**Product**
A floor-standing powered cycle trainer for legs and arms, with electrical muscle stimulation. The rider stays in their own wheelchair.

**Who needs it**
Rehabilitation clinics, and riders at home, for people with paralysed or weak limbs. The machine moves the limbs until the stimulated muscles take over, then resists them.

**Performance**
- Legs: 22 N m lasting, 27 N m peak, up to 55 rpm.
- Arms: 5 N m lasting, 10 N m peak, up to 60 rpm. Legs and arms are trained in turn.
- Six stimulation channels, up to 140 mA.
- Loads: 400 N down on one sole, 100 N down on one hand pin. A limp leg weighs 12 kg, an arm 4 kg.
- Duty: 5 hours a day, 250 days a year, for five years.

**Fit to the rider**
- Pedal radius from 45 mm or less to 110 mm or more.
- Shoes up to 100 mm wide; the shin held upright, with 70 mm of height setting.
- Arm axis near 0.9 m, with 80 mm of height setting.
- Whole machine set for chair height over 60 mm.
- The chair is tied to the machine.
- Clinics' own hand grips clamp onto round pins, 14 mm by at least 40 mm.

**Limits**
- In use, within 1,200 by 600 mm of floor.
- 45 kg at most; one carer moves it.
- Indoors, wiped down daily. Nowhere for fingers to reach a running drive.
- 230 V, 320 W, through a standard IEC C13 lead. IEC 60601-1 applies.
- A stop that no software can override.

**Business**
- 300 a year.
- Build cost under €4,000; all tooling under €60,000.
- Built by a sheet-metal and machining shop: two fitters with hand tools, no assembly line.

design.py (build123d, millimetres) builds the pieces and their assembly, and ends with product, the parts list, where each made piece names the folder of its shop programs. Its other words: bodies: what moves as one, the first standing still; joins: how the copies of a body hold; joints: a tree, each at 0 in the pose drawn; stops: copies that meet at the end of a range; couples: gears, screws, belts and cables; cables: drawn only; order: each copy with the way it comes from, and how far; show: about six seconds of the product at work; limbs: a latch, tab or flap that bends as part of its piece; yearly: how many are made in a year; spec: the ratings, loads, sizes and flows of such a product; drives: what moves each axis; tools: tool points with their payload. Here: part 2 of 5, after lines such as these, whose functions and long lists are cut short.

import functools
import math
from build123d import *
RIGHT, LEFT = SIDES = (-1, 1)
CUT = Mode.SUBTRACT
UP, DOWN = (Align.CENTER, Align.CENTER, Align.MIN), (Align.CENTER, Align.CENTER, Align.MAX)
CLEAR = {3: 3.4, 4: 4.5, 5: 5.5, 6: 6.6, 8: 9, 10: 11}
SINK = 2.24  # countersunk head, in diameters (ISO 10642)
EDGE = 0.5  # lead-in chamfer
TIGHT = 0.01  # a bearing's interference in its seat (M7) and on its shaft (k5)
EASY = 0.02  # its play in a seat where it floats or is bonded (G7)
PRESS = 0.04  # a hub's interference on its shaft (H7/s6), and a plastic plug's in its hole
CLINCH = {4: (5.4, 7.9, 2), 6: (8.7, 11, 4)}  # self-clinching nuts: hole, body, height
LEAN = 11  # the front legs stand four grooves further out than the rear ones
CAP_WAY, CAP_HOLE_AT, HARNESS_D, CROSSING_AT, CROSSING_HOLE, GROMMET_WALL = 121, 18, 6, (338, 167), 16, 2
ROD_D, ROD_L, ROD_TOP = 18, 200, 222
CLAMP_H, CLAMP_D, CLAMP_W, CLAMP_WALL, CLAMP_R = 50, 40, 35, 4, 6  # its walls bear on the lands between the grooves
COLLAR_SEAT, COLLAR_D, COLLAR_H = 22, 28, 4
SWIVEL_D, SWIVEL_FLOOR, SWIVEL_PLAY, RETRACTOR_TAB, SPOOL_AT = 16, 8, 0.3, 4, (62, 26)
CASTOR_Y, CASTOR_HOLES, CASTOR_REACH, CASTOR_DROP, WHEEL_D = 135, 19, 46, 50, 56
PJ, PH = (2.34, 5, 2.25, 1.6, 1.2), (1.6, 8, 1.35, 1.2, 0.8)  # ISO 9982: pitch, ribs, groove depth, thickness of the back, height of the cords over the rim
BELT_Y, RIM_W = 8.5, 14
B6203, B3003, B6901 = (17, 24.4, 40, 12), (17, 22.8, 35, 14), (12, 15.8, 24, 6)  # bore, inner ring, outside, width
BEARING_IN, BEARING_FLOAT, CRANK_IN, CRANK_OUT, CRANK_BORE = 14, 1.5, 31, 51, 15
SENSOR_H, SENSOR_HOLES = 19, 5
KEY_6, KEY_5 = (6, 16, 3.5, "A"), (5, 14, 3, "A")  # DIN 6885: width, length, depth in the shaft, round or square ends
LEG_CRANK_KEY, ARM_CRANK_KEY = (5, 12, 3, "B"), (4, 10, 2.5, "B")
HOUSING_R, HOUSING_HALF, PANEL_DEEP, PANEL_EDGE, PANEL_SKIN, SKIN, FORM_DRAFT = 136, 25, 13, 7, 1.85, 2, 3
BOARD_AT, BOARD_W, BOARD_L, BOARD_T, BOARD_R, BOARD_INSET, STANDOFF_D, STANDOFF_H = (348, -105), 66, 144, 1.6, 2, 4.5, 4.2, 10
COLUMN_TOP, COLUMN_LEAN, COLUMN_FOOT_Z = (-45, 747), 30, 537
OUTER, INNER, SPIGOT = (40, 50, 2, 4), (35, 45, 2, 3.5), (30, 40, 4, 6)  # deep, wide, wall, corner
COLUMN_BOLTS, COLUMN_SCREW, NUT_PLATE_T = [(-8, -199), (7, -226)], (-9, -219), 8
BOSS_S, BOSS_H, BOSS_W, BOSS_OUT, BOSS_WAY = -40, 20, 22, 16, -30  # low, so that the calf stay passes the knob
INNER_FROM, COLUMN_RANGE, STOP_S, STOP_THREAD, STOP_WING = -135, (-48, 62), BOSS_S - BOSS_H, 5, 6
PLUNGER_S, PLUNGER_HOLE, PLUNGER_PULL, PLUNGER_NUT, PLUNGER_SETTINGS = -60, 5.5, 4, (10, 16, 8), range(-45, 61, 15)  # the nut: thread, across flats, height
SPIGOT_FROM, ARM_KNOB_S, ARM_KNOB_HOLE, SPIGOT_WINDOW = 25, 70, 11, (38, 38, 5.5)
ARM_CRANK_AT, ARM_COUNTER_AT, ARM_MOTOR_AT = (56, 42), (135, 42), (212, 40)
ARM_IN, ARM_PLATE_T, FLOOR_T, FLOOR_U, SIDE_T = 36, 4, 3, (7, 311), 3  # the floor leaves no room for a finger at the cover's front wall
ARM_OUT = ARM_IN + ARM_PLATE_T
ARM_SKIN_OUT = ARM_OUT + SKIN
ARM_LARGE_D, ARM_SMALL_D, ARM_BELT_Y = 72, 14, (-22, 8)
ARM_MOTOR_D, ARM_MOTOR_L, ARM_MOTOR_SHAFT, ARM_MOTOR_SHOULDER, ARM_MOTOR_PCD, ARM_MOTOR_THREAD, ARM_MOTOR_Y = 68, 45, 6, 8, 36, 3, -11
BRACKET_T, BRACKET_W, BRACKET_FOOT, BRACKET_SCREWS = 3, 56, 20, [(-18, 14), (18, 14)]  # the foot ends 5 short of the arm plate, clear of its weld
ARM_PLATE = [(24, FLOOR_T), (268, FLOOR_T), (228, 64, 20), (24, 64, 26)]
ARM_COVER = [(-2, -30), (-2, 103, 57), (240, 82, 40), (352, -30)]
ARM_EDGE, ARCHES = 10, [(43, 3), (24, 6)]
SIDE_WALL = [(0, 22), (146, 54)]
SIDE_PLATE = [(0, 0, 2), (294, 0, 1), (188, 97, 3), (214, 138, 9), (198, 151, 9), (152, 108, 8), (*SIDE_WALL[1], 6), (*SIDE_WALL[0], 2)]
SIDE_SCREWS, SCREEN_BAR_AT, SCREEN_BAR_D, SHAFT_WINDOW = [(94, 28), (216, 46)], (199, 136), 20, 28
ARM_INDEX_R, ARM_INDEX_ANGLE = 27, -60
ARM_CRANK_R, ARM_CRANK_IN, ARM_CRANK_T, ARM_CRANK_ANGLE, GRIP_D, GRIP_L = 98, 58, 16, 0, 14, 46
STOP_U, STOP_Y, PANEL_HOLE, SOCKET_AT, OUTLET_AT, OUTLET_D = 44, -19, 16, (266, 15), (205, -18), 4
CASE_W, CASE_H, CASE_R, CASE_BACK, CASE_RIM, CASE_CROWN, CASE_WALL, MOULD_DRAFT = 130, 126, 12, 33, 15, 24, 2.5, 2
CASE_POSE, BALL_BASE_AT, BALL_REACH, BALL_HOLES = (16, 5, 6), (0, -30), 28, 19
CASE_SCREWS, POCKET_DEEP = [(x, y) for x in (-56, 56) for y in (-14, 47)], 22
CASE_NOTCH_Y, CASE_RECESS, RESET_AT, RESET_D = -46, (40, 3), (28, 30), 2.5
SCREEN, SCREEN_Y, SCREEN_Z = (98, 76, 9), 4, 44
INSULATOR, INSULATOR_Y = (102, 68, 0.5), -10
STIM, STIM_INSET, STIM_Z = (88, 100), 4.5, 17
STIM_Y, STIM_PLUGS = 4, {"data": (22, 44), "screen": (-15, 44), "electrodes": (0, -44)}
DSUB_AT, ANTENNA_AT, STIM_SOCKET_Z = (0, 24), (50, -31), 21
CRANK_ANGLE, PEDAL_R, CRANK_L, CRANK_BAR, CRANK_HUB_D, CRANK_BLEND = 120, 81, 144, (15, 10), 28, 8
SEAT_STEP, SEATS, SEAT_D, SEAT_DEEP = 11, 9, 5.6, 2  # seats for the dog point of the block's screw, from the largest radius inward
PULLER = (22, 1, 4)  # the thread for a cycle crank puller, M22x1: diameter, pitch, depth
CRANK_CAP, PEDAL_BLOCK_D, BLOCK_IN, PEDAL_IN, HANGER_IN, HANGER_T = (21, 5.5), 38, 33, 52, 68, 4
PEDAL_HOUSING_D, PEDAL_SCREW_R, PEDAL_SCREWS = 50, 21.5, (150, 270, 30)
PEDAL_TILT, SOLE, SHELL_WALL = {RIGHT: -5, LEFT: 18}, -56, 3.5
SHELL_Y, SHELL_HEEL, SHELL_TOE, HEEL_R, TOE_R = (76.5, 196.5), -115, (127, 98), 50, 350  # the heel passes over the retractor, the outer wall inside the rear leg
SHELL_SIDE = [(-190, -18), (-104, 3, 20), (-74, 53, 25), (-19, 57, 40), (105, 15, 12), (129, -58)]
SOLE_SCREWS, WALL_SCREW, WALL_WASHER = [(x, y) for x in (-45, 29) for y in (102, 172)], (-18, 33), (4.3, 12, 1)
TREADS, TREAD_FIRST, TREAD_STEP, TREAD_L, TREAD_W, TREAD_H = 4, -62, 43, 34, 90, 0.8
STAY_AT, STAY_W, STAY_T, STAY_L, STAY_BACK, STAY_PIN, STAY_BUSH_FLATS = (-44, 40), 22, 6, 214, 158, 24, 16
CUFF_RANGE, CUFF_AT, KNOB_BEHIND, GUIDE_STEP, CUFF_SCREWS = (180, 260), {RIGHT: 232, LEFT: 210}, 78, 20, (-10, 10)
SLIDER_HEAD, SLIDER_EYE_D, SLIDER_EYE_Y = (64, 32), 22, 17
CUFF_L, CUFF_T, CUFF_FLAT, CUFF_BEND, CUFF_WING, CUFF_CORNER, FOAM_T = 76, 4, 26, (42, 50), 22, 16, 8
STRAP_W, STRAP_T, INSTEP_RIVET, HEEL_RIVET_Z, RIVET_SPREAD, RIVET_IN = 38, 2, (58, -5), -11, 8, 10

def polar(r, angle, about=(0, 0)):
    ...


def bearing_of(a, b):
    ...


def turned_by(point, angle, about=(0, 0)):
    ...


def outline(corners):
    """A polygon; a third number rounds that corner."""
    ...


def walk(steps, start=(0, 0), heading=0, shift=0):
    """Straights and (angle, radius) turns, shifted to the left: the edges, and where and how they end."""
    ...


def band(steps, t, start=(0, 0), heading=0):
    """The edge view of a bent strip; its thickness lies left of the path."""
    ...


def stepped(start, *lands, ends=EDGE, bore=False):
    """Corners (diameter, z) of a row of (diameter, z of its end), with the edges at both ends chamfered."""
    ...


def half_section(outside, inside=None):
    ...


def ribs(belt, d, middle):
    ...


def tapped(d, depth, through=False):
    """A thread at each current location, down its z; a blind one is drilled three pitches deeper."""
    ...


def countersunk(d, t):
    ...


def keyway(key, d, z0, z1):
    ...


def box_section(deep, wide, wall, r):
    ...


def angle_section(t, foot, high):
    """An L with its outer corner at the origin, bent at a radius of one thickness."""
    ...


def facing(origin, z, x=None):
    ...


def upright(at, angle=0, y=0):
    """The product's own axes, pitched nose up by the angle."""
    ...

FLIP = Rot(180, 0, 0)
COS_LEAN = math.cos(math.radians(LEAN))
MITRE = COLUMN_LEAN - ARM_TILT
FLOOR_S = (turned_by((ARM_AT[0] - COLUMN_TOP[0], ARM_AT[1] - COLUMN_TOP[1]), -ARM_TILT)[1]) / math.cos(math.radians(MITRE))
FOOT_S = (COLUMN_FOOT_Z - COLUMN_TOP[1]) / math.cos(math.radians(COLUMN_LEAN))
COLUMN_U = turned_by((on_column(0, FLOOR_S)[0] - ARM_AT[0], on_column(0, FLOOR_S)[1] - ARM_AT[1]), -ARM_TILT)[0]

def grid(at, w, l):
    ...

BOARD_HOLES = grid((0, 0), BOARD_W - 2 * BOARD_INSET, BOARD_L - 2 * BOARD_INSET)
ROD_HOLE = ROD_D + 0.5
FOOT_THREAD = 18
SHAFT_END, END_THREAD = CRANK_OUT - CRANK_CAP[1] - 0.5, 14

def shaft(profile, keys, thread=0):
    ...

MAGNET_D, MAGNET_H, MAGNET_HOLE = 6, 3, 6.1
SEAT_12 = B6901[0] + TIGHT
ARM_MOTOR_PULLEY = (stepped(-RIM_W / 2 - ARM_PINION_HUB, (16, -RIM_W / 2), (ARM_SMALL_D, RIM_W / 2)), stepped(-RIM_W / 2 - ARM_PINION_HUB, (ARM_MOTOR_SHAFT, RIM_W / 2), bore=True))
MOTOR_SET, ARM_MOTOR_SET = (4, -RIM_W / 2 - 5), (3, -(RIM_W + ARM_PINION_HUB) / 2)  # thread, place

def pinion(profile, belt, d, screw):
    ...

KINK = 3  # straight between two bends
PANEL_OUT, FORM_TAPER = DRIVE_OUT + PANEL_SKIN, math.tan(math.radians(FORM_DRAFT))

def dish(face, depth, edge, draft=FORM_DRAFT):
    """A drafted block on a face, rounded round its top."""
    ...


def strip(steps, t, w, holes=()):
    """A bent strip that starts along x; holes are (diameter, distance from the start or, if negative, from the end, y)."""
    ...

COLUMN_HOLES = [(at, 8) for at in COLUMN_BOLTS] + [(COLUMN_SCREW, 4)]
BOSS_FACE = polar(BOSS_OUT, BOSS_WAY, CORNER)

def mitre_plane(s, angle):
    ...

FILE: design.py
def make_outer_column():
    with BuildPart() as tube:
        extrude(box_section(*OUTER), FOOT_S - OUTER[0])
        split(bisect_by=mitre_plane(FOOT_S, COLUMN_LEAN))
        for (p, s), d in COLUMN_HOLES:
            with Locations((p, 0, s)):
                Cylinder(CLEAR[d] / 2, 2 * OUTER[1], rotation=(90, 0, 0), mode=CUT)
        with Locations(facing((OUTER[0] / 2, 0, STOP_S), (1, 0, 0))):
            Cylinder(CLEAR[STOP_THREAD] / 2, OUTER[2], align=DOWN, mode=CUT)
        with Locations(facing((-OUTER[0] / 2, 0, PLUNGER_S), (-1, 0, 0))):
            Cylinder(PLUNGER_HOLE / 2, OUTER[2], align=DOWN, mode=CUT)
        with Locations(facing((*BOSS_FACE, BOSS_S), (*polar(1, BOSS_WAY), 0))):
            Cylinder(CLEAR[8] / 2, BOSS_OUT + 2, align=DOWN, mode=CUT)
    return tube.part


def boss_outline(wing=False):
    """A V-block on the column's corner; the wing runs on along the front wall."""
    p, y = OUTER[0] / 2, -OUTER[1] / 2
    near, far = (polar(k * BOSS_W / 2, BOSS_WAY + 90, BOSS_FACE) for k in (1, -1))
    front = [(p + STOP_WING, near[1] + 3), (p + STOP_WING, STOP_WING, 2), (p, STOP_WING)] if wing else [(p, near[1] + 6)]
    return outline([(p, y), (p - 12, y), (p - 12, y - 3), (*far, 4), (*near, 4), *front])


def make_knob_boss():
    with BuildPart() as boss:
        extrude(boss_outline(), BOSS_H)
        with Locations(facing((*BOSS_FACE, BOSS_H / 2), (*polar(1, BOSS_WAY), 0))):
            tapped(8, BOSS_OUT, through=True)
    return boss.part


def make_stop_boss():
    """The lower half of the boss; the set screw in its wing keeps the inner tube from being pulled out."""
    with BuildPart() as boss:
        extrude(boss_outline(wing=True), BOSS_H)
        with Locations(facing((OUTER[0] / 2 + STOP_WING, 0, BOSS_H / 2), (1, 0, 0))):
            tapped(STOP_THREAD, STOP_WING, through=True)
    return boss.part


def make_nut_plate():
    """Welded into the outer tube; the inner tube lands on its top."""
    top = INNER_FROM + COLUMN_RANGE[0]
    with BuildPart() as plate:
        extrude(outline([(-15.5, top, 2), (-15.5, -226, 2), (2, -237, 4), (15.5, -237, 2), (15.5, top, 2)]), NUT_PLATE_T)
        for at, d in COLUMN_HOLES:
            with Locations(at):
                Hole(d / 2)
    return plate.part


STOP_SLOT = (STOP_S - COLUMN_RANGE[1], STOP_S - COLUMN_RANGE[0] + 2)
STOP_SLOT_L, STOP_SLOT_W = STOP_SLOT[1] - STOP_SLOT[0] + STOP_THREAD, STOP_THREAD + 2


def make_inner_column():
    with BuildPart() as tube:
        extrude(Plane.XY.offset(INNER_FROM) * box_section(*INNER), FLOOR_S - INNER_FROM + INNER[0])
        split(bisect_by=mitre_plane(FLOOR_S, MITRE), keep=Keep.BOTTOM)
        with Locations(facing((-INNER[0] / 2, 0, ARM_KNOB_S), (-1, 0, 0))):
            Cylinder(ARM_KNOB_HOLE / 2, INNER[2], align=DOWN, mode=CUT)
        with Locations(*[facing((-INNER[0] / 2, 0, PLUNGER_S - up), (-1, 0, 0)) for up in PLUNGER_SETTINGS]):
            Cylinder(PLUNGER_HOLE / 2, INNER[2], align=DOWN, mode=CUT)
        with BuildSketch(Plane.YZ.offset(INNER[0] / 2)):  # in the wall's middle, away from the corner that the knob presses
            with Locations((0, sum(STOP_SLOT) / 2)):
                SlotOverall(STOP_SLOT_L, STOP_SLOT_W, rotation=90)
        extrude(amount=-INNER[2], mode=CUT)
    return tube.part


SPIGOT_SHIFT = INNER[2] - (INNER[0] - SPIGOT[0]) / 2  # the knob draws it against the rear wall
SPIGOT_TO = FLOOR_S - SPIGOT_SHIFT * math.tan(math.radians(MITRE))


def make_spigot():
    with BuildPart() as tube:
        extrude(Plane.XY.offset(SPIGOT_FROM) * box_section(*SPIGOT), FLOOR_S)
        split(bisect_by=mitre_plane(SPIGOT_TO, MITRE), keep=Keep.BOTTOM)
        with Locations(facing((-SPIGOT[0] / 2, 0, ARM_KNOB_S), (-1, 0, 0))):
            tapped(8, SPIGOT[2], through=True)
    return tube.part


# Arm unit

FLOOR_SLOTS = [(ARM_MOTOR_AT[0] + u, ARM_MOTOR_Y - y) for u, y in BRACKET_SCREWS]
ARM_SENSOR_AT = polar(ARM_INDEX_R, ARM_INDEX_ANGLE, ARM_CRANK_AT)
ARM_SENSOR_SCREWS = [(ARM_SENSOR_AT[0] + k * SENSOR_HOLES, ARM_SENSOR_AT[1]) for k in (-1, 1)]


def make_arm_floor():
    with BuildPart() as floor:
        with BuildSketch():
            with Locations((sum(FLOOR_U) / 2, 0)):
                RectangleRounded(FLOOR_U[1] - FLOOR_U[0], 2 * ARM_OUT, 10)
            with Locations((COLUMN_U + SPIGOT_SHIFT / math.cos(math.radians(MITRE)), 0)):
                RectangleRounded(*SPIGOT_WINDOW, mode=CUT)  # the spigot's end is welded in it from above, so no bead lies where the inner column lands
            with Locations(*FLOOR_SLOTS):
                SlotCenterToCenter(6, CLEAR[4], mode=CUT)
        extrude(amount=FLOOR_T)
    return floor.part


def make_arm_plate():
    with BuildPart() as plate:
        with BuildSketch():
            add(outline(ARM_PLATE))
            with Locations((178, 33)):
                Circle(18, mode=CUT)
        extrude(amount=ARM_PLATE_T)
        with Locations(ARM_CRANK_AT, ARM_COUNTER_AT):
            Hole((B6901[2] + EASY) / 2)
        with Locations(*SIDE_SCREWS):
            Hole(4 / 2)
        with Locations(*[Pos(*at) * FLIP for at in ARM_SENSOR_SCREWS]):
            countersunk(3, ARM_PLATE_T)
    return plate.part


def make_arm_side_plate():
    with BuildPart() as plate:
        with BuildSketch():
            add(outline(SIDE_PLATE))
            with Locations(ARM_CRANK_AT):
                Circle(SHAFT_WINDOW / 2, mode=CUT)
            with Locations(*SIDE_SCREWS):
                Circle(CLEAR[4] / 2, mode=CUT)
            with Locations(SCREEN_BAR_AT):
                Circle(CLEAR[6] / 2, mode=CUT)
        extrude(amount=SIDE_T)
    return plate.part


SEAM, SIDE_SCREW_HOLE = 0.2, 7
WALL_WAY = bearing_of(*SIDE_WALL)


@functools.cache
def arm_cover_body(inset):
    """Half of the arm cover with its two raised arches; z runs out from the seam."""
    face = outline(ARM_COVER)
    face = Face(face.outer_wire().offset_2d(-inset)) if inset else face
    with BuildPart(mode=Mode.PRIVATE) as block:
        add(dish(face, ARM_SKIN_OUT - inset, ARM_EDGE - inset))
        for r, rise in ARCHES:
            with BuildSketch(Plane.XY.offset(ARM_OUT - 8), mode=Mode.PRIVATE) as arch:
                with Locations(ARM_CRANK_AT):
                    Circle(r - inset)
                with Locations(Location(SIDE_WALL[0], WALL_WAY) * Pos(0, 0.5 + rise / 3 + inset)):
                    Rectangle(400, 100, align=(Align.CENTER, Align.MAX), mode=CUT)
                fillet(arch.vertices().filter_by(lambda v: abs(v.Y - ARM_CRANK_AT[1]) > 1e-3), 6 - inset)
            add(dish(arch.sketch.face(), 8 + SKIN + rise - inset, 3 - inset))
    return block.part


def on_arm_cover(u, y):
    """Where the cover's ridge line is at u, sunk by the draft at y, and the way that it faces."""
    line = Edge.make_line((u, 20), (u, 200))
    edge = next(e for e in outline(ARM_COVER).edges() if e.distance_to(line) < 1e-6)
    spot = edge.closest_points(line)[0]
    along = edge.tangent_at(spot)
    out = Vector(-along.Y, along.X) * math.copysign(1, along.X)
    spot -= out * (abs(y) * FORM_TAPER)
    return Vector(spot.X, spot.Y, abs(y)), (out + Vector(0, 0, FORM_TAPER)).normalized()


COVER_PORTS = {RIGHT: [(STOP_U, STOP_Y, PANEL_HOLE), (*OUTLET_AT, OUTLET_D + 2 * GROMMET_WALL)], LEFT: [(*SOCKET_AT, PANEL_HOLE)]}


def arm_cover(s):
    with BuildPart() as cover:
        add(arm_cover_body(0))
        add(arm_cover_body(SKIN), mode=CUT)
        split(bisect_by=Plane.XZ, keep=Keep.BOTTOM)
        split(bisect_by=Plane.XY.offset(SEAM))
        with Locations(ARM_CRANK_AT, ARM_COUNTER_AT):
            Hole(SHAFT_WINDOW / 2)
        with Locations(*SIDE_SCREWS):
            Hole(SIDE_SCREW_HOLE / 2)
        for u, y, d in COVER_PORTS[s]:
            with Locations(facing(*on_arm_cover(u, y))):
                Cylinder(d / 2, 12, mode=CUT)
        if s == LEFT:
            mirror(about=Plane.YZ, mode=Mode.REPLACE)
    return cover.part


def make_right_arm_cover():
    return arm_cover(RIGHT)


def make_left_arm_cover():
    return arm_cover(LEFT)


ARM_BEARING_IN = ARM_OUT + 1.5 - B6901[3]
ARM_SHAFT_END = ARM_CRANK_IN + ARM_CRANK_T - 4.5
ARM_HUB_D, ARM_HUB_L = 28, 8
ARM_SEATS = [y + RIM_W / 2 for y in ARM_BELT_Y]
ARM_SHAFT = stepped(-ARM_SHAFT_END, (11.98, -ARM_OUT - 2), (SEAT_12, -ARM_BEARING_IN), (14.98, ARM_SEATS[1]), (18, ARM_SEATS[1] + 4), (15, ARM_BEARING_IN), (SEAT_12, ARM_OUT + 2), (11.98, ARM_SHAFT_END))
ARM_KEYS = [(ARM_CRANK_KEY, 12, -ARM_CRANK_IN - 6.3), (KEY_5, 15, ARM_BELT_Y[1] - 4), (ARM_CRANK_KEY, 12, ARM_CRANK_IN + 6.3)]
COUNTERSHAFT = stepped(-ARM_OUT - 1.5, (SEAT_12, -ARM_BEARING_IN), (14.98, ARM_SEATS[0] + ARM_HUB_L), (18, -1), (ARM_SMALL_D, ARM_BEARING_IN), (SEAT_12, ARM_OUT + 1.5))
COUNTERSHAFT_KEY = (KEY_5, 15, ARM_BELT_Y[0] + 4)


def make_arm_shaft():
    return shaft(ARM_SHAFT, ARM_KEYS, 5)


def make_arm_countershaft():
    with BuildPart() as piece:
        add(shaft(COUNTERSHAFT, [COUNTERSHAFT_KEY]))
        revolve(ribs(PH, ARM_SMALL_D, ARM_BELT_Y[1]), Axis.Z, mode=CUT)
    return piece.part


ARM_PULLEY = (stepped(-RIM_W / 2 - ARM_HUB_L, (ARM_HUB_D, -RIM_W / 2), (ARM_LARGE_D, RIM_W / 2)), stepped(-RIM_W / 2 - ARM_HUB_L, (15, RIM_W / 2), bore=True))
ARM_SET_Z = -RIM_W / 2 - ARM_HUB_L / 2


def make_arm_pulley():
    with BuildPart() as pulley:
        revolve(half_section(*ARM_PULLEY), Axis.Z)
        revolve(ribs(PH, ARM_LARGE_D, 0), Axis.Z, mode=CUT)
        keyway(KEY_5, 15, -RIM_W / 2 - ARM_HUB_L, RIM_W / 2)
        with Locations(facing((ARM_HUB_D / 2, 0, ARM_SET_Z), (1, 0, 0))):
            tapped(4, ARM_HUB_D / 2, through=True)
        with Locations((ARM_INDEX_R, 0, RIM_W / 2)):
            Cylinder(MAGNET_HOLE / 2, MAGNET_H, align=DOWN, mode=CUT)
    return pulley.part


def make_arm_motor_pulley():
    return pinion(ARM_MOTOR_PULLEY, PH, ARM_SMALL_D, ARM_MOTOR_SET)


ARM_MOTOR_HOLES = [polar(ARM_MOTOR_PCD / 2, 45 + 90 * k) for k in range(4)]
ARM_MOTOR_PILOT, BRACKET_HIGH = 18, ARM_MOTOR_AT[1] - FLOOR_T
BRACKET_SINKS = [(x, BRACKET_T, BRACKET_HIGH + z) for x, z in ARM_MOTOR_HOLES]
ARM_PINION_SEAT = ARM_MOTOR_Y - ARM_BELT_Y[0] - RIM_W / 2  # from the motor's face to the shoulder on its shaft


def make_motor_bracket():
    with BuildPart() as bracket:
        extrude(Plane.YZ * angle_section(BRACKET_T, BRACKET_FOOT, BRACKET_HIGH + 22), BRACKET_W / 2, both=True)
        with BuildSketch(Plane.XZ):
            with Locations((0, BRACKET_HIGH)):
                Circle(ARM_MOTOR_PILOT / 2 + 0.15)
        extrude(amount=-BRACKET_T, mode=CUT)
        with Locations(*[facing(at, (0, 1, 0)) for at in BRACKET_SINKS]):
            countersunk(ARM_MOTOR_THREAD, BRACKET_T)
        with Locations(*[(*at, BRACKET_T) for at in BRACKET_SCREWS]):
            Cylinder(CLINCH[4][0] / 2, BRACKET_T, align=DOWN, mode=CUT)
    return bracket.part


ARM_SPACER = (stepped(ARM_OUT + 1.5, (15.5, ARM_OUT + 4), (22, ARM_CRANK_IN), ends=0.3), stepped(ARM_OUT + 1.5, (12.2, ARM_CRANK_IN), ends=0.3, bore=True))


def make_arm_spacer():
    with BuildPart() as spacer:
        revolve(half_section(*ARM_SPACER), Axis.Z)
    return spacer.part


ARM_CRANK_HUB, ARM_CRANK_END, ARM_CRANK_ROUND, ARM_CAP = 32, 22, 4, (18, 4)


def arm_crank_outline():
    with BuildSketch(mode=Mode.PRIVATE) as shape:
        Circle(ARM_CRANK_HUB / 2)
        with Locations((ARM_CRANK_R, 0)):
            Circle(ARM_CRANK_END / 2)
        add(outline([(0, -10), (ARM_CRANK_R, -7.5), (ARM_CRANK_R, 7.5), (0, 10)]))
        fillet(shape.vertices().filter_by(lambda v: abs(v.Y) > 1), 12)
    return shape.sketch


def make_arm_crank():
    with BuildPart() as crank:
        extrude(arm_crank_outline(), ARM_CRANK_T)
        fillet(crank.edges().filter_by(Plane.XY), ARM_CRANK_ROUND)
        Hole(12 / 2)
        with Locations((0, 0, ARM_CRANK_T)):
            Cylinder(ARM_CAP[0] / 2, ARM_CAP[1], align=DOWN, mode=CUT)
        keyway(ARM_CRANK_KEY, 12, 0, ARM_CRANK_T)
        with Locations((ARM_CRANK_R, 0)):
            Hole(10 / 2)
    return crank.part


GRIP_SPIGOT = ARM_CRANK_T - 1
GRIP_PIN = stepped(-GRIP_SPIGOT, (9.97, 0), (GRIP_D, GRIP_L), ends=1)


def make_grip_pin():
    with BuildPart() as pin:
        revolve(half_section(GRIP_PIN), Axis.Z)
        with Locations(Pos(0, 0, -GRIP_SPIGOT) * FLIP):
            tapped(6, END_THREAD)
    return pin.part


SCREEN_BAR = stepped(-ARM_SKIN_OUT, (SCREEN_BAR_D, ARM_SKIN_OUT))


def make_screen_bar():
    with BuildPart() as bar:
        revolve(half_section(SCREEN_BAR), Axis.Z)
        with Locations(Pos(0, 0, ARM_SKIN_OUT), Pos(0, 0, -ARM_SKIN_OUT) * FLIP):
            tapped(6, END_THREAD)
        with Locations(Plane.YZ.offset(SCREEN_BAR_D / 2)):
            tapped(8, SCREEN_BAR_D, through=True)
    return bar.part


# Controller: x across, y up, z from its back to the screen

CASE_TAPER = math.tan(math.radians(MOULD_DRAFT))
STIM_HOLES = grid((0, STIM_Y), STIM[0] - 2 * STIM_INSET, STIM[1] - 2 * STIM_INSET)
BALL_SCREWS = [(BALL_BASE_AT[0] + k * BALL_HOLES, BALL_BASE_AT[1]) for k in (-1, 1)]
DSUB_CUT, DSUB_SHELL, DSUB_POSTS, PILOT_D = (30.5, 13), (27.5, 10.7), [(-16.66, 0), (16.66, 0)], 2.3  # DA-15, mounted from the front (IEC 60807)


def rounded_rectangle(w, h, r, at=(0, 0)):
    return outline([(at[0] + i * w / 2, at[1] + j * h / 2, r) for i, j in ((-1, -1), (1, -1), (1, 1), (-1, 1))])


@functools.cache
def case_back_body(inset):
    with BuildPart(mode=Mode.PRIVATE) as body:
        add(Pos(0, 0, CASE_BACK) * FLIP * dish(rounded_rectangle(CASE_W - 2 * inset, CASE_H - 2 * inset, CASE_R - inset), CASE_BACK - inset, 7 - inset, MOULD_DRAFT))
        for x, y in CASE_SCREWS + [(x, CASE_NOTCH_Y) for x, _ in CASE_SCREWS[::2]]:
            extrude(rounded_rectangle(30 + 2 * inset, 14 + 2 * inset, 4 + inset, (x + math.copysign(8.5, x), y)), POCKET_DEEP + inset, taper=MOULD_DRAFT, mode=CUT)
        extrude(rounded_rectangle(CASE_RECESS[0] + 2 * inset, 2 * (CASE_RECESS[1] + 1 + inset), 2 + inset, (0, CASE_H / 2)), POCKET_DEEP + inset, taper=MOULD_DRAFT, mode=CUT)
    return body.part


def case_back_openings():
    """What the cavity's steel forms through the back."""
    with BuildPart(mode=Mode.PRIVATE) as pins:
        with Locations(*[(*at, POCKET_DEEP) for at in CASE_SCREWS]):
            Cylinder(3.3 / 2, CASE_WALL, align=UP)
        with Locations(*BALL_SCREWS):
            Cylinder(CLEAR[4] / 2, CASE_WALL, align=UP)
        with Locations(ANTENNA_AT):
            Cylinder(6.5 / 2, CASE_WALL, align=UP)
        extrude(rounded_rectangle(*DSUB_CUT, 2, DSUB_AT), CASE_WALL)
        with BuildSketch(), Locations(DSUB_AT):
            SlotCenterToCenter(math.dist(*DSUB_POSTS), 3.2)
        extrude(amount=CASE_WALL)
    return pins.part


@functools.cache
def case_back_moulding():
    with BuildPart() as case:
        add(case_back_body(0))
        add(case_back_body(CASE_WALL), mode=CUT)
        with Locations(*[(*at, CASE_WALL) for at in STIM_HOLES]):
            Cone(3.2, 3, STIM_Z - CASE_WALL, align=UP)
        with Locations(*[(*at, STIM_Z) for at in STIM_HOLES]):
            Cone(PILOT_D / 2 - 0.1, PILOT_D / 2, 12, align=DOWN, mode=CUT)
        add(case_back_openings(), mode=CUT)
    return case.part


STIM_THREAD, STIM_SOCKET_D, ANTENNA_THREAD = 14, 14.5, 6.35


def make_case_back():
    with BuildPart() as case:
        add(case_back_moulding())
        with Locations(facing((0, -CASE_H / 2, STIM_SOCKET_Z), (0, -1, 0))):
            Cylinder(STIM_SOCKET_D / 2, 10, mode=CUT)
        with Locations(facing((CASE_W / 2, *RESET_AT), (1, 0, 0))):
            Cylinder(RESET_D / 2, 10, mode=CUT)
    return case.part


@functools.cache
def case_front_body(inset):
    """Crowned from top to bottom, with the screen's well; z from the seam."""
    crown = ((CASE_H / 2) ** 2 + (CASE_CROWN - CASE_RIM) ** 2) / 2 / (CASE_CROWN - CASE_RIM)
    with BuildPart(mode=Mode.PRIVATE) as body:
        extrude(rounded_rectangle(CASE_W - 2 * inset, CASE_H - 2 * inset, CASE_R - inset), CASE_CROWN + 1, taper=MOULD_DRAFT)
        with Locations((0, 0, CASE_CROWN - crown)):
            Cylinder(crown - inset, 2 * CASE_W, rotation=(0, 90, 0), mode=Mode.INTERSECT)
        fillet(body.faces().sort_by(Axis.Z)[-1].edges(), 5 - inset)
        well = rounded_rectangle(SCREEN[0] - 2 + 2 * inset, SCREEN[1] - 4 + 2 * inset, 3 + inset, (0, SCREEN_Y))
        extrude(Pos(0, 0, SCREEN_Z + CASE_WALL - CASE_BACK - inset) * well, CASE_CROWN, taper=-8, mode=CUT)
    return body.part


def screen_window():
    with BuildPart(mode=Mode.PRIVATE) as window:
        extrude(Pos(0, 0, SCREEN_Z - CASE_BACK) * rounded_rectangle(SCREEN[0] - 10, SCREEN[1] - 12, 2, (0, SCREEN_Y)), CASE_WALL)
    return window.part


BOSS_FOOT = POCKET_DEEP + CASE_WALL - CASE_BACK


@functools.cache
def make_case_front():
    with BuildPart(mode=Mode.PRIVATE) as bosses:
        with Locations(*[(*at, BOSS_FOOT) for at in CASE_SCREWS]):
            Cone(2.9, 3.2, CASE_CROWN - BOSS_FOOT, align=UP)
        add(case_front_body(CASE_WALL / 2) + Pos(0, 0, -10) * Solid.make_box(CASE_W, CASE_H, 10.5, Plane((-CASE_W / 2, -CASE_H / 2, 0))), mode=Mode.INTERSECT)
    with BuildPart() as case:
        add(case_front_body(0))
        add(case_front_body(CASE_WALL), mode=CUT)
        add(bosses.part)
        with Locations(*[(*at, BOSS_FOOT) for at in CASE_SCREWS]):
            Cone(PILOT_D / 2, PILOT_D / 2 - 0.15, 18, align=UP, mode=CUT)
        add(screen_window(), mode=CUT)
    return case.part


def board(w, l, holes):
    with BuildPart() as card:
        extrude(rounded_rectangle(w, l, BOARD_R), BOARD_T)
        with Locations(*holes):
            Hole(3.2 / 2)
    return card.part


def make_drive_board():
    return board(BOARD_W, BOARD_L, BOARD_HOLES)


def make_stimulator_board():
    return board(*STIM, [(x, y - STIM_Y) for x, y in STIM_HOLES])


def make_insulating_sheet():
    """Solid insulation between the touchscreen's back and all of the stimulator that floats with the patient (IEC 60601-1, 0.4 at least)."""
    with BuildPart() as sheet:
        extrude(rounded_rectangle(*INSULATOR[:2], BOARD_R), INSULATOR[2])
    return sheet.part


# Cranks and pedals

BAR_FROM = (CRANK_OUT - CRANK_IN - CRANK_BAR[1]) / 2
CRANK_GROOVE, TIP_THREAD, TIP_PLATE = (3, 1, 26, CRANK_L - 6), 10, (19, 13, 4)  # width, depth, from, to

RADIUS_RANGE = ((CRANK_HUB_D + PEDAL_BLOCK_D) / 2, CRANK_L - PEDAL_BLOCK_D / 2)
SEAT_RADII = [RADIUS_RANGE[1] - k * SEAT_STEP for k in range(SEATS)]
FLUTES, FLUTE_W, FLUTE_DEEP, FLUTE_FROM, FLUTE_SAW = [BAR_FROM + k for k in (2, 4, 6, 8)], 0.6, 0.3, 26, 20
FLUTE_Y = (CRANK_BAR[0] + FLUTE_SAW) / 2 - FLUTE_DEEP


def leg_crank_outline():
    with BuildSketch(mode=Mode.PRIVATE) as shape:
        Circle(CRANK_HUB_D / 2)
        Rectangle(CRANK_L, CRANK_BAR[0], align=(Align.MIN, Align.CENTER))
        fillet(shape.vertices().filter_by(lambda v: 1 < v.X < CRANK_HUB_D and abs(v.Y) > 1), CRANK_BLEND)
    return shape.sketch


def make_leg_crank():
    with BuildPart() as crank:
        extrude(Plane.XY.offset(BAR_FROM) * leg_crank_outline(), CRANK_BAR[1])
        Cylinder(CRANK_HUB_D / 2, CRANK_OUT - CRANK_IN, align=UP)
        Hole(CRANK_BORE / 2)
        with Locations((0, 0, CRANK_OUT - CRANK_IN)):
            Cylinder(CRANK_CAP[0] / 2, CRANK_CAP[1], align=DOWN, mode=CUT)
            Cylinder(PULLER[0] / 2, PULLER[2], align=DOWN, mode=CUT)
        keyway(LEG_CRANK_KEY, CRANK_BORE, 0, CRANK_OUT - CRANK_IN)
        with BuildSketch(Plane.XY.offset(BAR_FROM + CRANK_BAR[1])):
            with Locations((sum(CRANK_GROOVE[2:]) / 2, 0)):
                SlotCenterToCenter(CRANK_GROOVE[3] - CRANK_GROOVE[2], CRANK_GROOVE[0])
        extrude(amount=-CRANK_GROOVE[1], mode=CUT)
        with BuildSketch(*[Plane.XY.offset(z - FLUTE_W / 2) for z in FLUTES]):
            with Locations(*[(FLUTE_FROM + CRANK_L / 2, s * FLUTE_Y) for s in SIDES]):
                SlotCenterToCenter(CRANK_L, FLUTE_SAW)
        extrude(amount=FLUTE_W, mode=CUT)
        with Locations(*[facing((r, CRANK_BAR[0] / 2, BAR_FROM + CRANK_BAR[1] / 2), (0, 1, 0)) for r in SEAT_RADII]):
            Cylinder(SEAT_D / 2, SEAT_DEEP, align=DOWN, mode=CUT)
        with Locations(facing((CRANK_L, 0, BAR_FROM + CRANK_BAR[1] / 2), (1, 0, 0))):
            tapped(5, TIP_THREAD)
    return crank.part


def make_tip_washer():
    with BuildPart() as plate:
        with BuildSketch():
            RectangleRounded(*TIP_PLATE[:2], 2)
            Circle(CLEAR[5] / 2, mode=CUT)
        extrude(amount=TIP_PLATE[2])
    return plate.part


BAR_Y = (CRANK_IN + CRANK_OUT) / 2
PEDAL_SEAT, PEDAL_THREAD = HANGER_IN - B3003[3], 12  # the axle's washer and screw lie within the hanger, outside the shell's wall
PEDAL_BLOCK = stepped(BLOCK_IN, (PEDAL_BLOCK_D, PEDAL_IN), (22, PEDAL_SEAT), (B3003[0] + TIGHT, HANGER_IN - 0.5))
BAR_HOLE, BLOCK_SEAM = (CRANK_BAR[0] + 0.06, CRANK_BAR[1] + 0.06), (BLOCK_IN + 2, 0.6, 0.3)  # place, width, depth


def make_pedal_block():
    with BuildPart() as block:
        revolve(half_section(PEDAL_BLOCK), Axis.Z)
        with BuildSketch(Plane.XZ):
            with Locations((PEDAL_BLOCK_D / 2, BLOCK_SEAM[0])):
                Rectangle(2 * BLOCK_SEAM[2], BLOCK_SEAM[1])
        revolve(axis=Axis.Z, mode=CUT)
        with Locations((0, 0, BAR_Y)):
            Box(2 * PEDAL_BLOCK_D, *BAR_HOLE, mode=CUT)
        with Locations(facing((0, PEDAL_BLOCK_D / 2, BAR_Y), (0, 1, 0))):
            tapped(8, PEDAL_BLOCK_D / 2, through=True)
        with Locations((0, 0, HANGER_IN - 0.5)):
            tapped(6, PEDAL_THREAD)
    return block.part


PEDAL_HOUSING = (stepped(PEDAL_IN + 0.5, (PEDAL_HOUSING_D, HANGER_IN)), stepped(PEDAL_IN + 0.5, (30, PEDAL_SEAT), (B3003[2] - TIGHT, HANGER_IN), ends=0.3, bore=True))
PEDAL_HOLES, HOUSING_THREAD = [polar(PEDAL_SCREW_R, a) for a in PEDAL_SCREWS], 10


def make_pedal_housing():
    """The bearing is shut in between its lip and the hanger."""
    with BuildPart() as housing:
        revolve(half_section(*PEDAL_HOUSING), Axis.Z)
        with Locations(*[(*at, HANGER_IN) for at in PEDAL_HOLES]):
            tapped(4, HOUSING_THREAD)
    return housing.part


def ring(bore, outside, t):
    with BuildPart() as piece:
        Cylinder(outside / 2, t, align=UP)
        Hole(bore / 2)
    return piece.part


# Hangers and shells are drawn for the left foot: x forward, y outward, z up from the pivot

SOLE_UNDER = SOLE - SHELL_WALL
HANGER_UNDER, HANGER_REACH = SOLE_UNDER - HANGER_T, 184
HANGER_X, SHELL_MID = (-57, 43), sum(SHELL_Y) / 2
STAY_PIN_D, STAY_PIN_L = 6, STAY_T + HANGER_T
STAY_PIN_AT = turned_by((STAY_PIN, (STAY_W + STAY_PIN_D) / 2), STAY_BACK, STAY_AT)
STAY_FORWARD = bearing_of(STAY_AT, (0, 0)) + math.degrees(math.asin((PEDAL_HOUSING_D + STAY_W) / 2 / math.hypot(*STAY_AT)))
HANGER_WEB = [(HANGER_X[1], 18, 18), (-36, 55, 12), (-80, 51, 8), (-80, 21, 10), (HANGER_X[0], -17, 20)]
HANGER_HOLE = 27


def make_left_hanger():
    with BuildPart() as hanger:
        extrude(Plane.YZ * Pos(HANGER_IN, HANGER_UNDER) * angle_section(HANGER_T, HANGER_REACH - HANGER_IN, 140), 100, both=True)
        extrude(Plane.XZ * outline([(HANGER_X[0], HANGER_UNDER), (HANGER_X[1], HANGER_UNDER), *HANGER_WEB]), -HANGER_REACH, mode=Mode.INTERSECT)
        with BuildSketch(Plane.XZ.offset(-HANGER_IN)):
            Circle(HANGER_HOLE / 2)
            with Locations(STAY_AT):
                Circle(CLEAR[8] / 2)
            with Locations(STAY_PIN_AT):
                Circle(STAY_PIN_D / 2)
            with Locations(WALL_SCREW):
                Circle(4 / 2)
        extrude(amount=-HANGER_T, mode=CUT)
        with Locations(*[facing((x, HANGER_IN + HANGER_T, z), (0, 1, 0)) for x, z in PEDAL_HOLES]):
            countersunk(4, HANGER_T)
        with BuildSketch(Plane.XY.offset(HANGER_UNDER)):
            with Locations(*SOLE_SCREWS):
                Circle(4 / 2)
            with Locations((sum(HANGER_X) / 2, SHELL_MID)):
                RectangleRounded(54, 62, 10)
        extrude(amount=HANGER_T, mode=CUT)
    return hanger.part


def make_right_hanger():
    with BuildPart() as hanger:
        add(mirror(make_left_hanger(), Plane.XZ, mode=Mode.PRIVATE))
    return hanger.part


SHELL_HIGH = 125
TOE_WAY = bearing_of((SHELL_TOE[0], SHELL_Y[0]), (SHELL_TOE[1], SHELL_Y[1]))
TOE_CENTRE = polar(math.sqrt(TOE_R ** 2 - (math.dist(*zip(SHELL_TOE, SHELL_Y)) / 2) ** 2), TOE_WAY + 90, (sum(SHELL_TOE) / 2, SHELL_MID))
SHELL_RIM = Plane((0, SHELL_Y[1], -28), z_dir=(0.13, 0.72, 1))  # the wall falls from the ankle to the little toe
HEEL_SEAM_WAY, HEEL_SEAM_D = 215, 1


@functools.cache
def shell_body(inset):
    """The drafted block that the shell is cut from, run on past its toe."""
    plan = outline([(160 - inset, SHELL_Y[0] + inset), (160 - inset, SHELL_Y[1] - inset), (SHELL_HEEL + inset, SHELL_Y[1] - inset, HEEL_R - inset), (SHELL_HEEL + inset, SHELL_Y[0] + inset, HEEL_R - inset)])
    with BuildPart(mode=Mode.PRIVATE) as block:
        extrude(Pos(0, 0, SOLE_UNDER) * plan, SHELL_HIGH, taper=-MOULD_DRAFT)
        split(bisect_by=Plane.XY.offset(SOLE_UNDER + inset))
        fillet(block.faces().sort_by(Axis.Z)[0].edges().filter_by(lambda e: e.center().X < 150), 7 - inset)
    return block.part


@functools.cache
def shell_limit():
    """All that lies under the rim and behind the toe."""
    with BuildPart(mode=Mode.PRIVATE) as limit:
        extrude(Plane.XZ * outline([(SHELL_SIDE[0][0], -120), *SHELL_SIDE, (SHELL_SIDE[-1][0] + 12, -120)]), -2 * SHELL_MID)
        split(bisect_by=SHELL_RIM, keep=Keep.BOTTOM)
        with Locations((*TOE_CENTRE, SOLE)):
            Cone(TOE_R + SHELL_HIGH / 10, TOE_R - SHELL_HIGH / 10, 2 * SHELL_HIGH, mode=Mode.INTERSECT)
    return limit.part


@functools.cache
def shell_outside():
    """The block with the seam down its heel."""
    foot = polar(HEEL_R, HEEL_SEAM_WAY, (SHELL_HEEL + HEEL_R, SHELL_Y[0] + HEEL_R))
    with BuildPart(mode=Mode.PRIVATE) as block:
        add(shell_body(0))
        with Locations(facing((*foot, SOLE_UNDER), (*polar(CASE_TAPER, HEEL_SEAM_WAY), 1))):
            Cylinder(HEEL_SEAM_D / 2, SHELL_HIGH + 1, align=UP, mode=CUT)
    return block.part


@functools.cache
def shell_moulding():
    with BuildPart() as shell:
        add(shell_outside())
        add(shell_body(SHELL_WALL), mode=CUT)
        add(shell_limit(), mode=Mode.INTERSECT)
        for k in range(TREADS):
            half, skew = TREAD_W / 2, TREAD_W / 2 / math.tan(math.radians(TOE_WAY))
            extrude(Pos(TREAD_FIRST + k * TREAD_STEP, SHELL_MID, SOLE) * outline([(-skew, -half, 3), (TREAD_L - skew, -half, 3), (TREAD_L + skew, half, 3), (skew, half, 3)]), TREAD_H)
        with Locations(*[(*at, SOLE) for at in SOLE_SCREWS]):
            countersunk(4, SHELL_WALL)
            Cylinder(SINK * 4 / 2, TREAD_H, align=UP, mode=CUT)
    return shell.part


def on_shell(edge, z):
    """Where an outside wall that starts at that x or y stands at height z."""
    return edge + math.copysign((z - SOLE_UNDER) * CASE_TAPER, edge - SHELL_MID)


SHELL_PORTS = [(STAY_AT, 19), (WALL_SCREW, CLEAR[4])]  # round the calf bolt's head, and for the screw that steadies the wall
INSTEP_SEAT = facing((INSTEP_RIVET[0], on_shell(SHELL_Y[0], INSTEP_RIVET[1]), INSTEP_RIVET[1]), (0, -1, -CASE_TAPER), (1, 0, 0))
HEEL_SEAT = facing((on_shell(SHELL_HEEL, HEEL_RIVET_Z), SHELL_MID, HEEL_RIVET_Z), (-1, 0, -CASE_TAPER), (0, 1, 0))
RIVETS = [seat * Pos(k * RIVET_SPREAD, 0, 0) for seat in (INSTEP_SEAT, HEEL_SEAT) for k in (-1, 1)]
RIVET_HOLE = 4.1


@functools.cache
def make_left_foot_shell():
    with BuildPart() as shell:
        add(shell_moulding())
        for (x, z), d in SHELL_PORTS:
            with Locations((x, SHELL_Y[0], z)):
                Cylinder(d / 2, 16, rotation=(90, 0, 0), mode=CUT)
        with Locations(*RIVETS):
            Cylinder(RIVET_HOLE / 2, 10, mode=CUT)
    return shell.part


def make_right_foot_shell():
    with BuildPart() as shell:
        add(mirror(make_left_foot_shell(), Plane.XZ, mode=Mode.PRIVATE))
    return shell.part


STAY_SLOT = (CUFF_RANGE[0] - KNOB_BEHIND, CUFF_RANGE[1] - KNOB_BEHIND + GUIDE_STEP)
STAY_IN = HANGER_IN - STAY_T - 0.2
STAY_BUSH_HEAD = (STAY_IN - 3.2, STAY_IN - 0.2)
STAY_BUSH = [(12, STAY_BUSH_HEAD[1]), *stepped(STAY_BUSH_HEAD[1], (12, HANGER_IN), ends=0.3)[2:]]


def make_calf_stay():
    with BuildPart() as stay:
        with BuildSketch():
            with Locations(((STAY_L - STAY_W / 2) / 2, 0)):
                SlotOverall(STAY_L + STAY_W / 2, STAY_W)
            Circle(12.3 / 2, mode=CUT)
            with Locations((sum(STAY_SLOT) / 2, 0)):
                SlotOverall(STAY_SLOT[1] - STAY_SLOT[0] + 6, 6.4, mode=CUT)
        extrude(amount=STAY_T)
    return stay.part


def make_stay_bush():
    """The calf stay's pivot, and the nut of its bolt; a spanner holds it by the head."""
    with BuildPart() as bush:
        hexagon(STAY_BUSH_FLATS, *STAY_BUSH_HEAD)
        revolve(half_section(STAY_BUSH), Axis.Z)
        with Locations((0, 0, HANGER_IN)):
            Hole(8 / 2)
    return bush.part


SLIDER_HOLES = [(-KNOB_BEHIND, 6), (GUIDE_STEP - KNOB_BEHIND, 6), *[(x, 4) for x in CUFF_SCREWS]]


def make_cuff_slider():
    with BuildPart() as slider:
        with BuildSketch() as shape:
            SlotOverall(*SLIDER_HEAD, rotation=90)
            add(outline([(-KNOB_BEHIND - 9, -10, 6), (0, -10), (0, 10), (-KNOB_BEHIND - 9, 10, 6)]))
            fillet(shape.vertices().filter_by(lambda v: abs(v.X + SLIDER_HEAD[1] / 2) < 1e-6 and abs(v.Y) < 11), 5)
            with Locations(*[(0, s * SLIDER_EYE_Y) for s in SIDES]):
                Circle(SLIDER_EYE_D / 2, mode=CUT)
        extrude(amount=STAY_T)
        for x, d in SLIDER_HOLES:
            with Locations((x, 0)):
                Hole(d / 2)
    return slider.part


def cuff_steps(inset=0):
    bend = (CUFF_BEND[0], CUFF_BEND[1] - inset)
    return [CUFF_WING, bend, CUFF_FLAT, bend, CUFF_WING]


def cuff(inset, t):
    """A trough round the calf with rounded corners; x across the leg, y along it."""
    half = cuff_steps(inset)[3:]
    with BuildPart() as piece:
        extrude(Plane.XZ * band([CUFF_FLAT / 2, *half], t), CUFF_L / 2, both=True)
        fillet([e for e in piece.edges() if abs(e.length - t) < 1e-6 and e.center().X > 1], CUFF_CORNER)
        mirror(about=Plane.YZ)
    return piece.part


WING_AT = walk([CUFF_FLAT / 2, CUFF_BEND])[1]
WINGS = [Rot(0, 0, turn) * upright(WING_AT, CUFF_BEND[0]) * FLIP for turn in (180, 0)]  # their backs: the calf strap's, the hook tape's
CUFF_RIVETS = [wing * Pos(RIVET_IN, k * RIVET_SPREAD, 0) for wing in WINGS for k in (-1, 1)]


def make_cuff():
    with BuildPart() as piece:
        add(cuff(0, CUFF_T))
        with Locations(*CUFF_RIVETS):
            Cylinder(RIVET_HOLE / 2, CUFF_T, align=DOWN, mode=CUT)
        with Locations(*[(0, y, CUFF_T) for y in CUFF_SCREWS]):
            countersunk(4, CUFF_T)
    return piece.part


def make_cuff_pad():
    return cuff(CUFF_T, FOAM_T)


# In use the heel strap comes round the outer ankle and closes on the instep strap, and the calf strap closes on the hook tape of the cuff's other wing.
INSTEP = [30, (180, 6), 60, (-88, 8), 18, (-180, 3), 12, (88, 5), 50]  # the webbing's folds are straights and rolls
HEEL_STRAP = {RIGHT: [64, (-3, 100), 120, (-7, 300), 92], LEFT: [40, (172, 11), 50, (95, 24), 160]}
CALF_STRAP = {RIGHT: [26, (70, 12, 0), 44, (-120, 16, -39), 17, (-120, 16, -10), 18, (105, 16, -30), 150, (34, 70, 0), 33],
              LEFT: [26, (38, 20), 70, (-180, 8), 66, (-180, 6.5), 62, (-180, 5), 58, (-180, 3.5), 54]}
HOOK_TAPE = [2 * RIVET_IN, (-18, CUFF_BEND[1] + STRAP_T), KINK]
STRAP_HOLES = [(RIVET_HOLE, RIVET_IN, k * RIVET_SPREAD) for k in (-1, 1)]


def allowance(angle, radius, t):
    """The length of a rolled bend, on the middle of the thickness."""
    return math.radians(abs(angle)) * (radius - math.copysign(t / 2, angle))


def twisted_strip(steps, t, w, holes):
    """A strip whose bends (angle, radius, skew) lie at a slant across it."""
    slants = [0, *[math.tan(math.radians(bend[2])) for bend in steps[1::2]], 0]
    here = Pos()
    with BuildPart() as piece:
        for k, run in enumerate(steps[::2]):
            a, b = slants[k] * w / 2, slants[k + 1] * w / 2
            extrude(here * outline([(-a, -w / 2), (run - b, -w / 2), (run + b, w / 2), (a, w / 2)]), t)
            here *= Pos(run, 0, 0)
            for angle, radius, skew in steps[2 * k + 1:2 * k + 2]:
                axis, drift = Rot(0, 0, -skew) * Pos(0, 0, math.copysign(radius, angle)), allowance(angle, radius, t) * slants[k + 1]
                turns = [here * axis * Pos(0, drift * j / 8, 0) * Rot(0, -angle * j / 8, 0) * axis.inverse() for j in range(9)]
                add(Solid.make_loft([turn * Wire.make_polygon([(-b, -w / 2, 0), (b, w / 2, 0), (b, w / 2, t), (-b, -w / 2, t)]) for turn in turns]))
                here = turns[-1]
        for d, x, y in holes:
            with Locations((x, y, 0)):
                Cylinder(d / 2, t, align=UP, mode=CUT)
    return piece.part


def make_instep_strap():
    return strip(INSTEP, STRAP_T, STRAP_W, STRAP_HOLES)


def make_right_heel_strap():
    return strip(HEEL_STRAP[RIGHT], STRAP_T, STRAP_W, STRAP_HOLES)


def make_left_heel_strap():
    return strip(HEEL_STRAP[LEFT], STRAP_T, STRAP_W, STRAP_HOLES)


def make_right_calf_strap():
    return twisted_strip(CALF_STRAP[RIGHT], STRAP_T, STRAP_W, STRAP_HOLES)


def make_hook_tape():
    return strip(HOOK_TAPE, STRAP_T, STRAP_W, STRAP_HOLES)


def make_left_calf_strap():
    return strip(CALF_STRAP[LEFT], STRAP_T, STRAP_W, STRAP_HOLES)


# Bought parts

BUTTON = {4: (7.6, 2.2), 5: (9.5, 2.75), 6: (10.5, 3.3), 8: (14, 4.4)}
FLANGED = {6: (13.6, 1.2)}
PAN = {2.9: (5.6, 2.4), 3: (5.6, 2.4), 4: (8, 3.1), 4.2: (8, 3.4)}
HEXAGON = {4: (7, 3.2), 8: (13, 5.3), 10: (16, 6.4)}
SOCKET = {3: 2, 4: 2.5, 5: 3, 6: 4, 8: 5}


def hexagon(flats, z0, z1, mode=Mode.ADD):
    extrude(Plane.XY.offset(z0) * outline([polar(flats / math.sqrt(3), 60 * k) for k in range(6)]), z1 - z0, mode=mode)


@functools.cache
def screw(name):
    """A catalogue screw by its name; its bearing face, or the top of a countersunk or set screw, is z = 0."""
    kind, size = name.split()
    d, length = map(float, size.lstrip("M").split("x"))
    shank = [(0, -length), (d * 0.4, -length), (d / 2, d * 0.1 - length)]
    with BuildPart() as piece:
        if kind == "ISO10642":
            revolve(Plane.XZ * outline([*shank, (d / 2, (1 - SINK) * d / 2), (SINK * d / 2, 0), (0, 0)]), Axis.Z)
            hexagon(SOCKET[d], -0.45 * d, 0, CUT)
        elif kind == "ISO4026":
            revolve(Plane.XZ * outline([*shank, (d / 2, 0), (0, 0)]), Axis.Z)
            hexagon(d / 2, -0.4 * d, 0, CUT)
        elif kind == "ISO4017":
            revolve(Plane.XZ * outline([*shank, (d / 2, 0), (0, 0)]), Axis.Z)
            hexagon(HEXAGON[d][0], 0, HEXAGON[d][1])
        else:
            across, high = (BUTTON if kind.startswith("ISO7380") else PAN)[d]
            revolve(Plane.XZ * outline([*shank, (d / 2, 0), (across / 2, 0), (across / 2, 0.35 * high), (0.39 * across, 0.75 * high), (0.27 * across, high), (0, high)]), Axis.Z)
            if kind == "ISO7380-2":
                Cylinder(FLANGED[d][0] / 2, FLANGED[d][1], align=UP)
            hexagon(0.6 * d, 0.3 * high, high, CUT)
    return piece.part


def nut(d, flats, high):
    with BuildPart() as piece:
        hexagon(flats, 0, high)
        Hole(d / 2)
    return piece.part


def clinch_nut(d):
    hole, body, high = CLINCH[d]
    with BuildPart() as piece:
        revolve(half_section(stepped(-0.9, (hole, 0), (body, high), ends=0), stepped(-0.9, (d, high), ends=0)), Axis.Z)
    return piece.part


def spindle(start, *lands, ends=EDGE):
    with BuildPart() as piece:
        revolve(half_section(stepped(start, *lands, ends=ends)), Axis.Z)
    return piece.part


def grooved_pin(d, length):
    return spindle(0, (d + 0.06, length))  # round, at its mean size over the three ridges


def inner_ring(size):
    return ring(size[0], size[1], size[3])


BALL_ROWS, BALL_ROW_W = (4, 10), 3


def make_pedal_bearing_inner():
    with BuildPart() as piece:
        Cylinder(B3003[1] / 2, B3003[3], align=UP)
        with Locations(*[(0, 0, z) for z in BALL_ROWS]):
            Cylinder(B3003[1] / 2 + BALL_ROW_W, BALL_ROW_W)
        Hole(B3003[0] / 2)
    return piece.part


def make_pedal_bearing_outer():
    with BuildPart() as piece:
        add(outer_ring(B3003))
        with Locations(*[(0, 0, z) for z in BALL_ROWS]):
            Cylinder(B3003[1] / 2 + BALL_ROW_W + EASY, BALL_ROW_W + 2 * EASY, mode=CUT)
    return piece.part


def outer_ring(size, flange=0):
    with BuildPart() as piece:
        Cylinder(size[2] / 2, size[3], align=UP)
        if flange:
            with Locations((0, 0, size[3])):
                Cylinder(flange / 2, 1.5, align=DOWN)
        Hole(size[1] / 2 + 0.3)
    return piece.part


def parallel_key(key):
    with BuildPart() as piece:
        with BuildSketch():
            (SlotOverall if key[3] == "A" else Rectangle)(key[1], key[0])
        extrude(amount=key[0])
    return piece.part


def rivet(grip):
    with BuildPart() as piece:
        revolve(Plane.XZ * outline([(0, 2.4), (2, 1.8), (3.5, 0), (2, 0), (2, -grip), (3.5, -grip), (2, -grip - 1.8), (0, -grip - 2.4)]), Axis.Z)
    return piece.part


BLOCK_SCREW_L, DOG_D, DOG_L = 16, 5.5, 4


def make_block_screw():
    """DIN 561: a small hexagon head and a dog point."""
    with BuildPart() as piece:
        revolve(half_section(stepped(-BLOCK_SCREW_L, (DOG_D, DOG_L - BLOCK_SCREW_L), (8, 0), ends=0)), Axis.Z)
        hexagon(10, 0, 6)
    return piece.part


def hub_cap(d, head):
    """It stands on the washer, over a screw's head of that height."""
    with BuildPart() as cap:
        revolve(Plane.XZ * outline([(0, head), (d / 2 - 2, head), (d / 2 - 2, 0), ((d + PRESS) / 2, 0), ((d + PRESS) / 2, head + 0.8, 0.7), (0, head + 0.8)]), Axis.Z)
    return cap.part


def make_leg_collar():
    with BuildPart() as collar:
        revolve(half_section(stepped(-CLAMP_WALL, (COLLAR_SEAT + PRESS, 0), (COLLAR_D, COLLAR_H)), stepped(-CLAMP_WALL, (ROD_HOLE, COLLAR_H), bore=True)), Axis.Z)
    return collar.part


def knob(across, high, hub, stud, lobes, tip=0):
    """A lobed knob with an M8 stud that points to -z."""
    with BuildPart() as piece:
        with Locations((0, 0, hub[1])):
            Cylinder(across / 2, high, align=UP)
        fillet(piece.edges().filter_by(GeomType.CIRCLE), high / 4)
        with PolarLocations(across * 0.5 + across / lobes * 0.72, lobes):
            Hole(across / lobes)
        Cylinder(hub[0] / 2, hub[1], align=UP)
        Cylinder(4, stud - tip, align=DOWN)
        if tip:
            Cylinder(DOG_D / 2, stud, align=DOWN)
    return piece.part


PLUNGER_THREAD = 7.5


def make_plunger_sleeve():
    """Its collar bears on the nut at z = 0. The pin runs in it against a spring, which is left out."""
    with BuildPart() as sleeve_piece:
        revolve(half_section(stepped(-PLUNGER_THREAD, (PLUNGER_NUT[0], 0), (14, 5)), stepped(-PLUNGER_THREAD, (5.2, -5), (7.2, 2), (4.2, 5), ends=0)), Axis.Z)
    return sleeve_piece.part


def make_plunger_pin():
    """Its knob rests on the sleeve; pulled, its collar meets the sleeve's end wall."""
    return spindle(-12.5, (5, -4), (7, 2 - PLUNGER_PULL), (4, 5), (20, 15))


LEG_STUD, COLUMN_STUD, ARM_STUD, CUFF_STUD = 18, 14, 10, 2 * STAY_T
FOOT_BALL_Z = 12
FOOT_NECK = (ROD_TOP - FOOT_BALL_Z) / COS_LEAN - ROD_L


def make_foot():
    """A swivel foot, flat on the floor under its leaning stud."""
    with BuildPart() as foot:
        revolve(Plane.XZ * outline([(0, 0), (22.5, 0, 1.5), (22.5, 6, 3), (10, 17, 2), (0, 17)]), Axis.Z)
        with Locations(upright((0, FOOT_BALL_Z), LEAN)):
            Cylinder(5, FOOT_NECK + FOOT_THREAD - 2, align=UP)
            with Locations((0, 0, FOOT_NECK)):
                Cylinder(10, 6, align=DOWN)
    return foot.part


CASTOR_T, TYRE_W = 3, 18


def make_castor_fork():
    """x runs down the front bar, z out from it."""
    with BuildPart() as fork:
        extrude(rounded_rectangle(44, 2 * CASTOR_HOLES + 14, 5), CASTOR_T)
        cheek = outline([(-22, 1), (22, 1), (CASTOR_DROP + 22, CASTOR_REACH + 4, 9), (CASTOR_DROP - 6, CASTOR_REACH + 14, 9), (-22, 14, 8)])
        for s in SIDES:
            extrude(Plane.XZ.offset(s * (TYRE_W / 2 + 2.2)) * cheek, 1.2, both=True)
        with Locations((CASTOR_DROP, 0, CASTOR_REACH)):
            Cylinder(3, TYRE_W + 10, rotation=(90, 0, 0))
        with Locations(*[(0, k * CASTOR_HOLES) for k in (-1, 1)]):
            Hole(CLEAR[5] / 2)
    return fork.part


def make_castor_wheel():
    w, r = TYRE_W / 2, WHEEL_D / 2
    with BuildPart() as wheel:
        revolve(Plane.XZ * outline([(3.1, -w - 0.8), (8, -w - 0.8), (9, -4), (r - 8, -4), (r - 7, -w), (r, -w, 4), (r, w, 4), (r - 7, w), (r - 8, 4), (9, 4), (8, w + 0.8), (3.1, w + 0.8)]), Axis.Z)
    return wheel.part


RETRACTOR, WEBBING = (30, 94, 52, 86), 48  # from, to, high, wide
STRAP_EXIT, HOOK_D = 15, 8
TAIL = [12, (-84, 14), 14]
TAIL_END = walk(TAIL, (RETRACTOR[1] - 6, STRAP_EXIT), 0)[1]


def make_retractor():
    """Its origin is under the tab, on the bolt; the strap leaves along x."""
    x0, x1, high, wide = RETRACTOR
    with BuildPart() as case:
        extrude(Plane.XZ * outline([(x0, 0), (x1, 0), (x1, high, 20), (x0 + 6, high, 26)]), wide / 2, both=True)
        fillet(case.edges().filter_by(Plane.XZ).filter_by(lambda e: e.center().Z > 1), 2.5)
        extrude(outline([(-17, -17, 16), (x0 + 2, -17), (x0 + 2, 17), (-17, 17, 16)]), RETRACTOR_TAB)
        Hole((SWIVEL_D + SWIVEL_PLAY) / 2)
        with Locations((SPOOL_AT[0], 0, SPOOL_AT[1])):
            Cylinder(23, wide - 8, rotation=(90, 0, 0), mode=CUT)
            Cylinder(5.05, 2 * wide, rotation=(90, 0, 0), mode=CUT)
        with Locations((x1, 0, STRAP_EXIT + 2)):
            Box(12, WEBBING + 4, 6, mode=CUT)
    return case.part


def make_retractor_spool():
    """The drum between its two ratchet wheels, and the finned knob that winds it tight."""
    half = RETRACTOR[3] / 2
    with BuildPart() as spool:
        Cylinder(5, 2 * half + 4)
        Cylinder(19, WEBBING)
        teeth = outline([polar(r, 18 * k) for k in range(20) for r in (19.5, 22)])
        for s in SIDES:
            extrude(Plane.XY.offset(s * (WEBBING / 2 + 4)) * teeth, 1.5, both=True)
        revolve(Plane.XZ * outline([(0, half + 0.3), (21, half + 0.3), (21, half + 4, 2), (0, half + 6)]), Axis.Z)
        extrude(Plane.XZ * outline([(-20, half + 2), (20, half + 2), (0, half + 20, 22)]), 2, both=True)
        with Locations((0, 0, -half - 0.3)):
            Cone(12, 17, 4, align=DOWN)
    return spool.part


def make_retractor_release():
    with BuildPart() as lever:
        extrude(Plane.XZ * outline([(RETRACTOR[0], 0.01), (RETRACTOR[0] + 1.2, 10.4), (RETRACTOR[0] - 14, 22, 1), (RETRACTOR[0] - 16, 18, 1)]), 6, both=True)
    return lever.part


def make_retractor_strap():
    with BuildPart() as strap:
        extrude(Plane.XZ * band(TAIL, 3, (RETRACTOR[1] - 6, STRAP_EXIT)), WEBBING / 2, both=True)
    return strap.part


def make_retractor_hook():
    """A crossbar for the webbing and a J of round steel; it hangs from the origin."""
    with BuildPart() as hook:
        path = Wire(walk([12, (-24, 30), 26, (24, 30), 6, (180, 19), 26], (0, -6), -90)[0])
        sweep(Plane.XY.offset(-6) * Face(Wire.make_circle(HOOK_D / 2)), Plane.YZ * path)
        with Locations((0, 0, -HOOK_D / 2)):
            Cylinder(HOOK_D / 2 + 0.01, WEBBING + 6, rotation=(90, 0, 0))
    return hook.part


def motor_case(d, length, pilot, shaft_d, holes, thread):
    """Its mounting face is z = 0 and the shaft leaves along z."""
    with BuildPart() as case:
        revolve(half_section(stepped(-length, (d, 0), (pilot, 2.5), ends=1)), Axis.Z)
        with Locations((0, 0, -10)):
            Cylinder(d / 2 - 9, length - 18, align=DOWN, mode=CUT)
        Hole(shaft_d / 2 + 0.05)
        with Locations(*holes):
            tapped(thread, 9, through=True)
    return case.part


def motor_rotor(d, length, shaft_d, reach, *shoulder):
    with BuildPart() as rotor:
        revolve(half_section(stepped(-length, (shaft_d, 9 - length), (d - 19, -11), *shoulder, (shaft_d, reach))), Axis.Z)
        with Locations((shaft_d / 2 - 0.5, 0, 4)):
            Box(2, shaft_d, reach, align=(Align.MIN, Align.CENTER, Align.MIN), mode=CUT)
    return rotor.part
